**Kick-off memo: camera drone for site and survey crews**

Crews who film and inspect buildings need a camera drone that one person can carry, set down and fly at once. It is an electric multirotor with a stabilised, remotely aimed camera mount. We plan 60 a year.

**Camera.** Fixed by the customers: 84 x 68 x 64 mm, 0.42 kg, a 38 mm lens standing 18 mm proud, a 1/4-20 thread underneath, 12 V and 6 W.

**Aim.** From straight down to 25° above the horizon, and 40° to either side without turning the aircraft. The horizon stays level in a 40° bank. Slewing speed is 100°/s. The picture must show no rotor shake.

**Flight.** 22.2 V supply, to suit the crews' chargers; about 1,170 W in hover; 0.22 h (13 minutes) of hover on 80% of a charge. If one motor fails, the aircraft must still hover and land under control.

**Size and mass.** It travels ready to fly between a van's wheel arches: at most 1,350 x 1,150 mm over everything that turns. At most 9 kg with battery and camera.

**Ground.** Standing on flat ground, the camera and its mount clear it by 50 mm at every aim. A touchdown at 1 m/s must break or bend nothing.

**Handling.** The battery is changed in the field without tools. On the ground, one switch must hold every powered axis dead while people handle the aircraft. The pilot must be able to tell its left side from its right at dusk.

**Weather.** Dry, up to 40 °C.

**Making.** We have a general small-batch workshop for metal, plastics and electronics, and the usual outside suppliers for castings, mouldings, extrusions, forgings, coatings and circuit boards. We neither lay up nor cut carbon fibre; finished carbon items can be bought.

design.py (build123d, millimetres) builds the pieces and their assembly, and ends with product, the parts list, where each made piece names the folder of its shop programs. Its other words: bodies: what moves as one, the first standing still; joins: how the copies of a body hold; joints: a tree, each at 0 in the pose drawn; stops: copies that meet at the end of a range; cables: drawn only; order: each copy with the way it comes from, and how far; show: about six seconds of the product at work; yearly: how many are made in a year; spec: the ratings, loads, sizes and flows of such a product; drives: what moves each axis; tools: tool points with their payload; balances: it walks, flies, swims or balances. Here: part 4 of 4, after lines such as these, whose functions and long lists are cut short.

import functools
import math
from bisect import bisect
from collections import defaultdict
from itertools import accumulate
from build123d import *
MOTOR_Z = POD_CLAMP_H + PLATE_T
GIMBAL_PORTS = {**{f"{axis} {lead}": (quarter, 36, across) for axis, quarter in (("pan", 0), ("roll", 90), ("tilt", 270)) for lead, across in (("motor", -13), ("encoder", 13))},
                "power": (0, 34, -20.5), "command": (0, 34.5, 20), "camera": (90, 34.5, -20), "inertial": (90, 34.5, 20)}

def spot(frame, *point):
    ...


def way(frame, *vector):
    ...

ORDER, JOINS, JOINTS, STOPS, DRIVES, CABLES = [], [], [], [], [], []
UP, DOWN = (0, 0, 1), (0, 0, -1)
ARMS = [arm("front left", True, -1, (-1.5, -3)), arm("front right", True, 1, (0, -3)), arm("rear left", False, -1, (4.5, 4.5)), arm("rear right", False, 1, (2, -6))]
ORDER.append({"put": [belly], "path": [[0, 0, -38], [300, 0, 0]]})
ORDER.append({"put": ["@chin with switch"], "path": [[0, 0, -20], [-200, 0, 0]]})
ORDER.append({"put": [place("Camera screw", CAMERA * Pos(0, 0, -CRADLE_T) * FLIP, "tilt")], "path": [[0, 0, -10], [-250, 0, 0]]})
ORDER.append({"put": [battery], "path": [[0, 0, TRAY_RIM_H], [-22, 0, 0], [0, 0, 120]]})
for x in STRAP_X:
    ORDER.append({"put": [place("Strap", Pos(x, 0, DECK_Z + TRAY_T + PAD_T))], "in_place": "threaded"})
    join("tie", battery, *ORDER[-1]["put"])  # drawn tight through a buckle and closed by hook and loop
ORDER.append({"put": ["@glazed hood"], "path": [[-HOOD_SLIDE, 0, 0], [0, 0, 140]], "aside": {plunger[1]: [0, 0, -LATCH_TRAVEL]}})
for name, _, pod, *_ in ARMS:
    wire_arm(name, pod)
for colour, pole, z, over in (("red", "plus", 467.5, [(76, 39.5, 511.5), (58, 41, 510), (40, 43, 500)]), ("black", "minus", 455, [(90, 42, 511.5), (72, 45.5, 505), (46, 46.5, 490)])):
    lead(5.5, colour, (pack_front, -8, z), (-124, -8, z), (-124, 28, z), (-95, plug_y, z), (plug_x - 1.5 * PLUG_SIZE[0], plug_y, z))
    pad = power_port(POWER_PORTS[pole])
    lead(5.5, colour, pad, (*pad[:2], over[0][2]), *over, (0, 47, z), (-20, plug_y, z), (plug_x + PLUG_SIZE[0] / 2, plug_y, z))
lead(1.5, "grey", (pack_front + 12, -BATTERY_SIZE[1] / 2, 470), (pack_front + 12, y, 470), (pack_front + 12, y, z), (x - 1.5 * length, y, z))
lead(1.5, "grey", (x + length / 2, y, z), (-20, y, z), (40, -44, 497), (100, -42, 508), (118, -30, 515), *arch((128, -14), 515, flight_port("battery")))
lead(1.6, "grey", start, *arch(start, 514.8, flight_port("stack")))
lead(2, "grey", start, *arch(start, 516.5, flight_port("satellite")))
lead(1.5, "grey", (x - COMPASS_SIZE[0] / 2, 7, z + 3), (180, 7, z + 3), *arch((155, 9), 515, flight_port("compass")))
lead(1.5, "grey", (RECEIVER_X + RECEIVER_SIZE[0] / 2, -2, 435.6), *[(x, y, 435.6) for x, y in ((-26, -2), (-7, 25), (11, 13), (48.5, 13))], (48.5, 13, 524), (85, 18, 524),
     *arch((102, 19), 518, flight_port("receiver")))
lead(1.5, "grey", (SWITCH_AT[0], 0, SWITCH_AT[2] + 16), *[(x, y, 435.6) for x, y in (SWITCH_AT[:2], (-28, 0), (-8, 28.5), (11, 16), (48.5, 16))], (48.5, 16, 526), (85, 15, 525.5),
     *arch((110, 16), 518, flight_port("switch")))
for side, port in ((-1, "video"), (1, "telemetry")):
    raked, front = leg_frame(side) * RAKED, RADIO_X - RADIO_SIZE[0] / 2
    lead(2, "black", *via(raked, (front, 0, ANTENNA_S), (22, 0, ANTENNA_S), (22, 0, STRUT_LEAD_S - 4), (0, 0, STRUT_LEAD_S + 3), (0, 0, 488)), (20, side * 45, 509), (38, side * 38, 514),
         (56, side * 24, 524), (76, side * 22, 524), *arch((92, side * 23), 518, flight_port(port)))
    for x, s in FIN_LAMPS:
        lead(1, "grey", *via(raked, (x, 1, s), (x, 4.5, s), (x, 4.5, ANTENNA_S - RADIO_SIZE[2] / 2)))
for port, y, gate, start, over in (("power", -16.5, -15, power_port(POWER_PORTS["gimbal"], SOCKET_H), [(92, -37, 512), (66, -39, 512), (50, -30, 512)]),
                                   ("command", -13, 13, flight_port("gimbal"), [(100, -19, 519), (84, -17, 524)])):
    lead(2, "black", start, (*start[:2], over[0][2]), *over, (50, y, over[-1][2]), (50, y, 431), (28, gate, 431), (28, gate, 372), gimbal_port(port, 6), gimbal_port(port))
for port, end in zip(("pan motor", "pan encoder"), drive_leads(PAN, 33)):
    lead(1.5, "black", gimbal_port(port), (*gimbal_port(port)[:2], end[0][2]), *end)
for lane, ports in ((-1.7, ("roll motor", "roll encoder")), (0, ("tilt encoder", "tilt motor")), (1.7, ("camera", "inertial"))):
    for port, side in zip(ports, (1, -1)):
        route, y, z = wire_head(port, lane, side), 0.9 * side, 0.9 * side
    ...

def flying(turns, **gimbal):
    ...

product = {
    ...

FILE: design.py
    # Rails: 22.2 V from the battery through the 200 A fuse at its cells, its QS8 plug (the isolator, under the latched hood) and the power board's shunts, 53 A in hover, 180 A for seconds;
    #   12 V 1 A and 5 V 1 A from the power board's converters, each behind its own fuse; 3.3 V from converters on the flight and gimbal boards.
    #   The pack's monitor reports cells and temperature to the flight board by a lead of its own, with a plug beside the pack, and never cuts the supply in flight.
    # Rotor motors (6.5 A in hover, 23 A peak): three phase leads each from a 40 A speed controller in the sleeve, whose red and black leads (an XT30 plug and
    #   a 30 A fuse on the power board) and white throttle lead from the flight board run inside the arm. Each speed controller's 5 V feeds one light board.
    # Gimbal: 22.2 V through a 3 A fuse, and a lead with 12 V, the run signal, commands and video, to the gimbal board. Its three 2.5 A drivers feed the torque
    #   motors (1.8 A peak). Screened leads serve the encoder boards, the inertial board and the camera (supply, video, controls) through the hollow shafts.
    # Radios in the fins (12 V; they drive the lamps), compass, satellite and control receivers (5 V): one lead each from the flight board.
    # Plugs: on each board, sockets of one series and pin count have supply, ground and signals on the same pins, so no lead fits where it meets another voltage.
    # Stop: on the ground the open arming switch holds all throttle lines low and puts the gimbal's drivers to sleep. Closed, it only lets the pilot arm
    #   by radio; in the air the controller bridges it, and the pilot stops by radio. There are no brakes, contactors or fans.
    "cables": CABLES,
    "order": ORDER,
    "show": [flying(3, pan=40, roll=0, tilt=-30), flying(6, pan=0, roll=30, tilt=-90), flying(9, pan=-40, roll=-30, tilt=20), flying(12, pan=0, roll=0, tilt=0)],
    "spec": {"grams": 7200, "volts": 22.2, "watts": 1170, "run_hours": 0.22,
             "loads": [{"on": f"Motor plate-{2 * k + 1}", "newtons": 48, "way": way(pod, *UP), "at": spot(pod, 0, 0, MOTOR_Z)} for k, (_, _, pod, *_) in enumerate(ARMS)]},  # each pod's full thrust
}
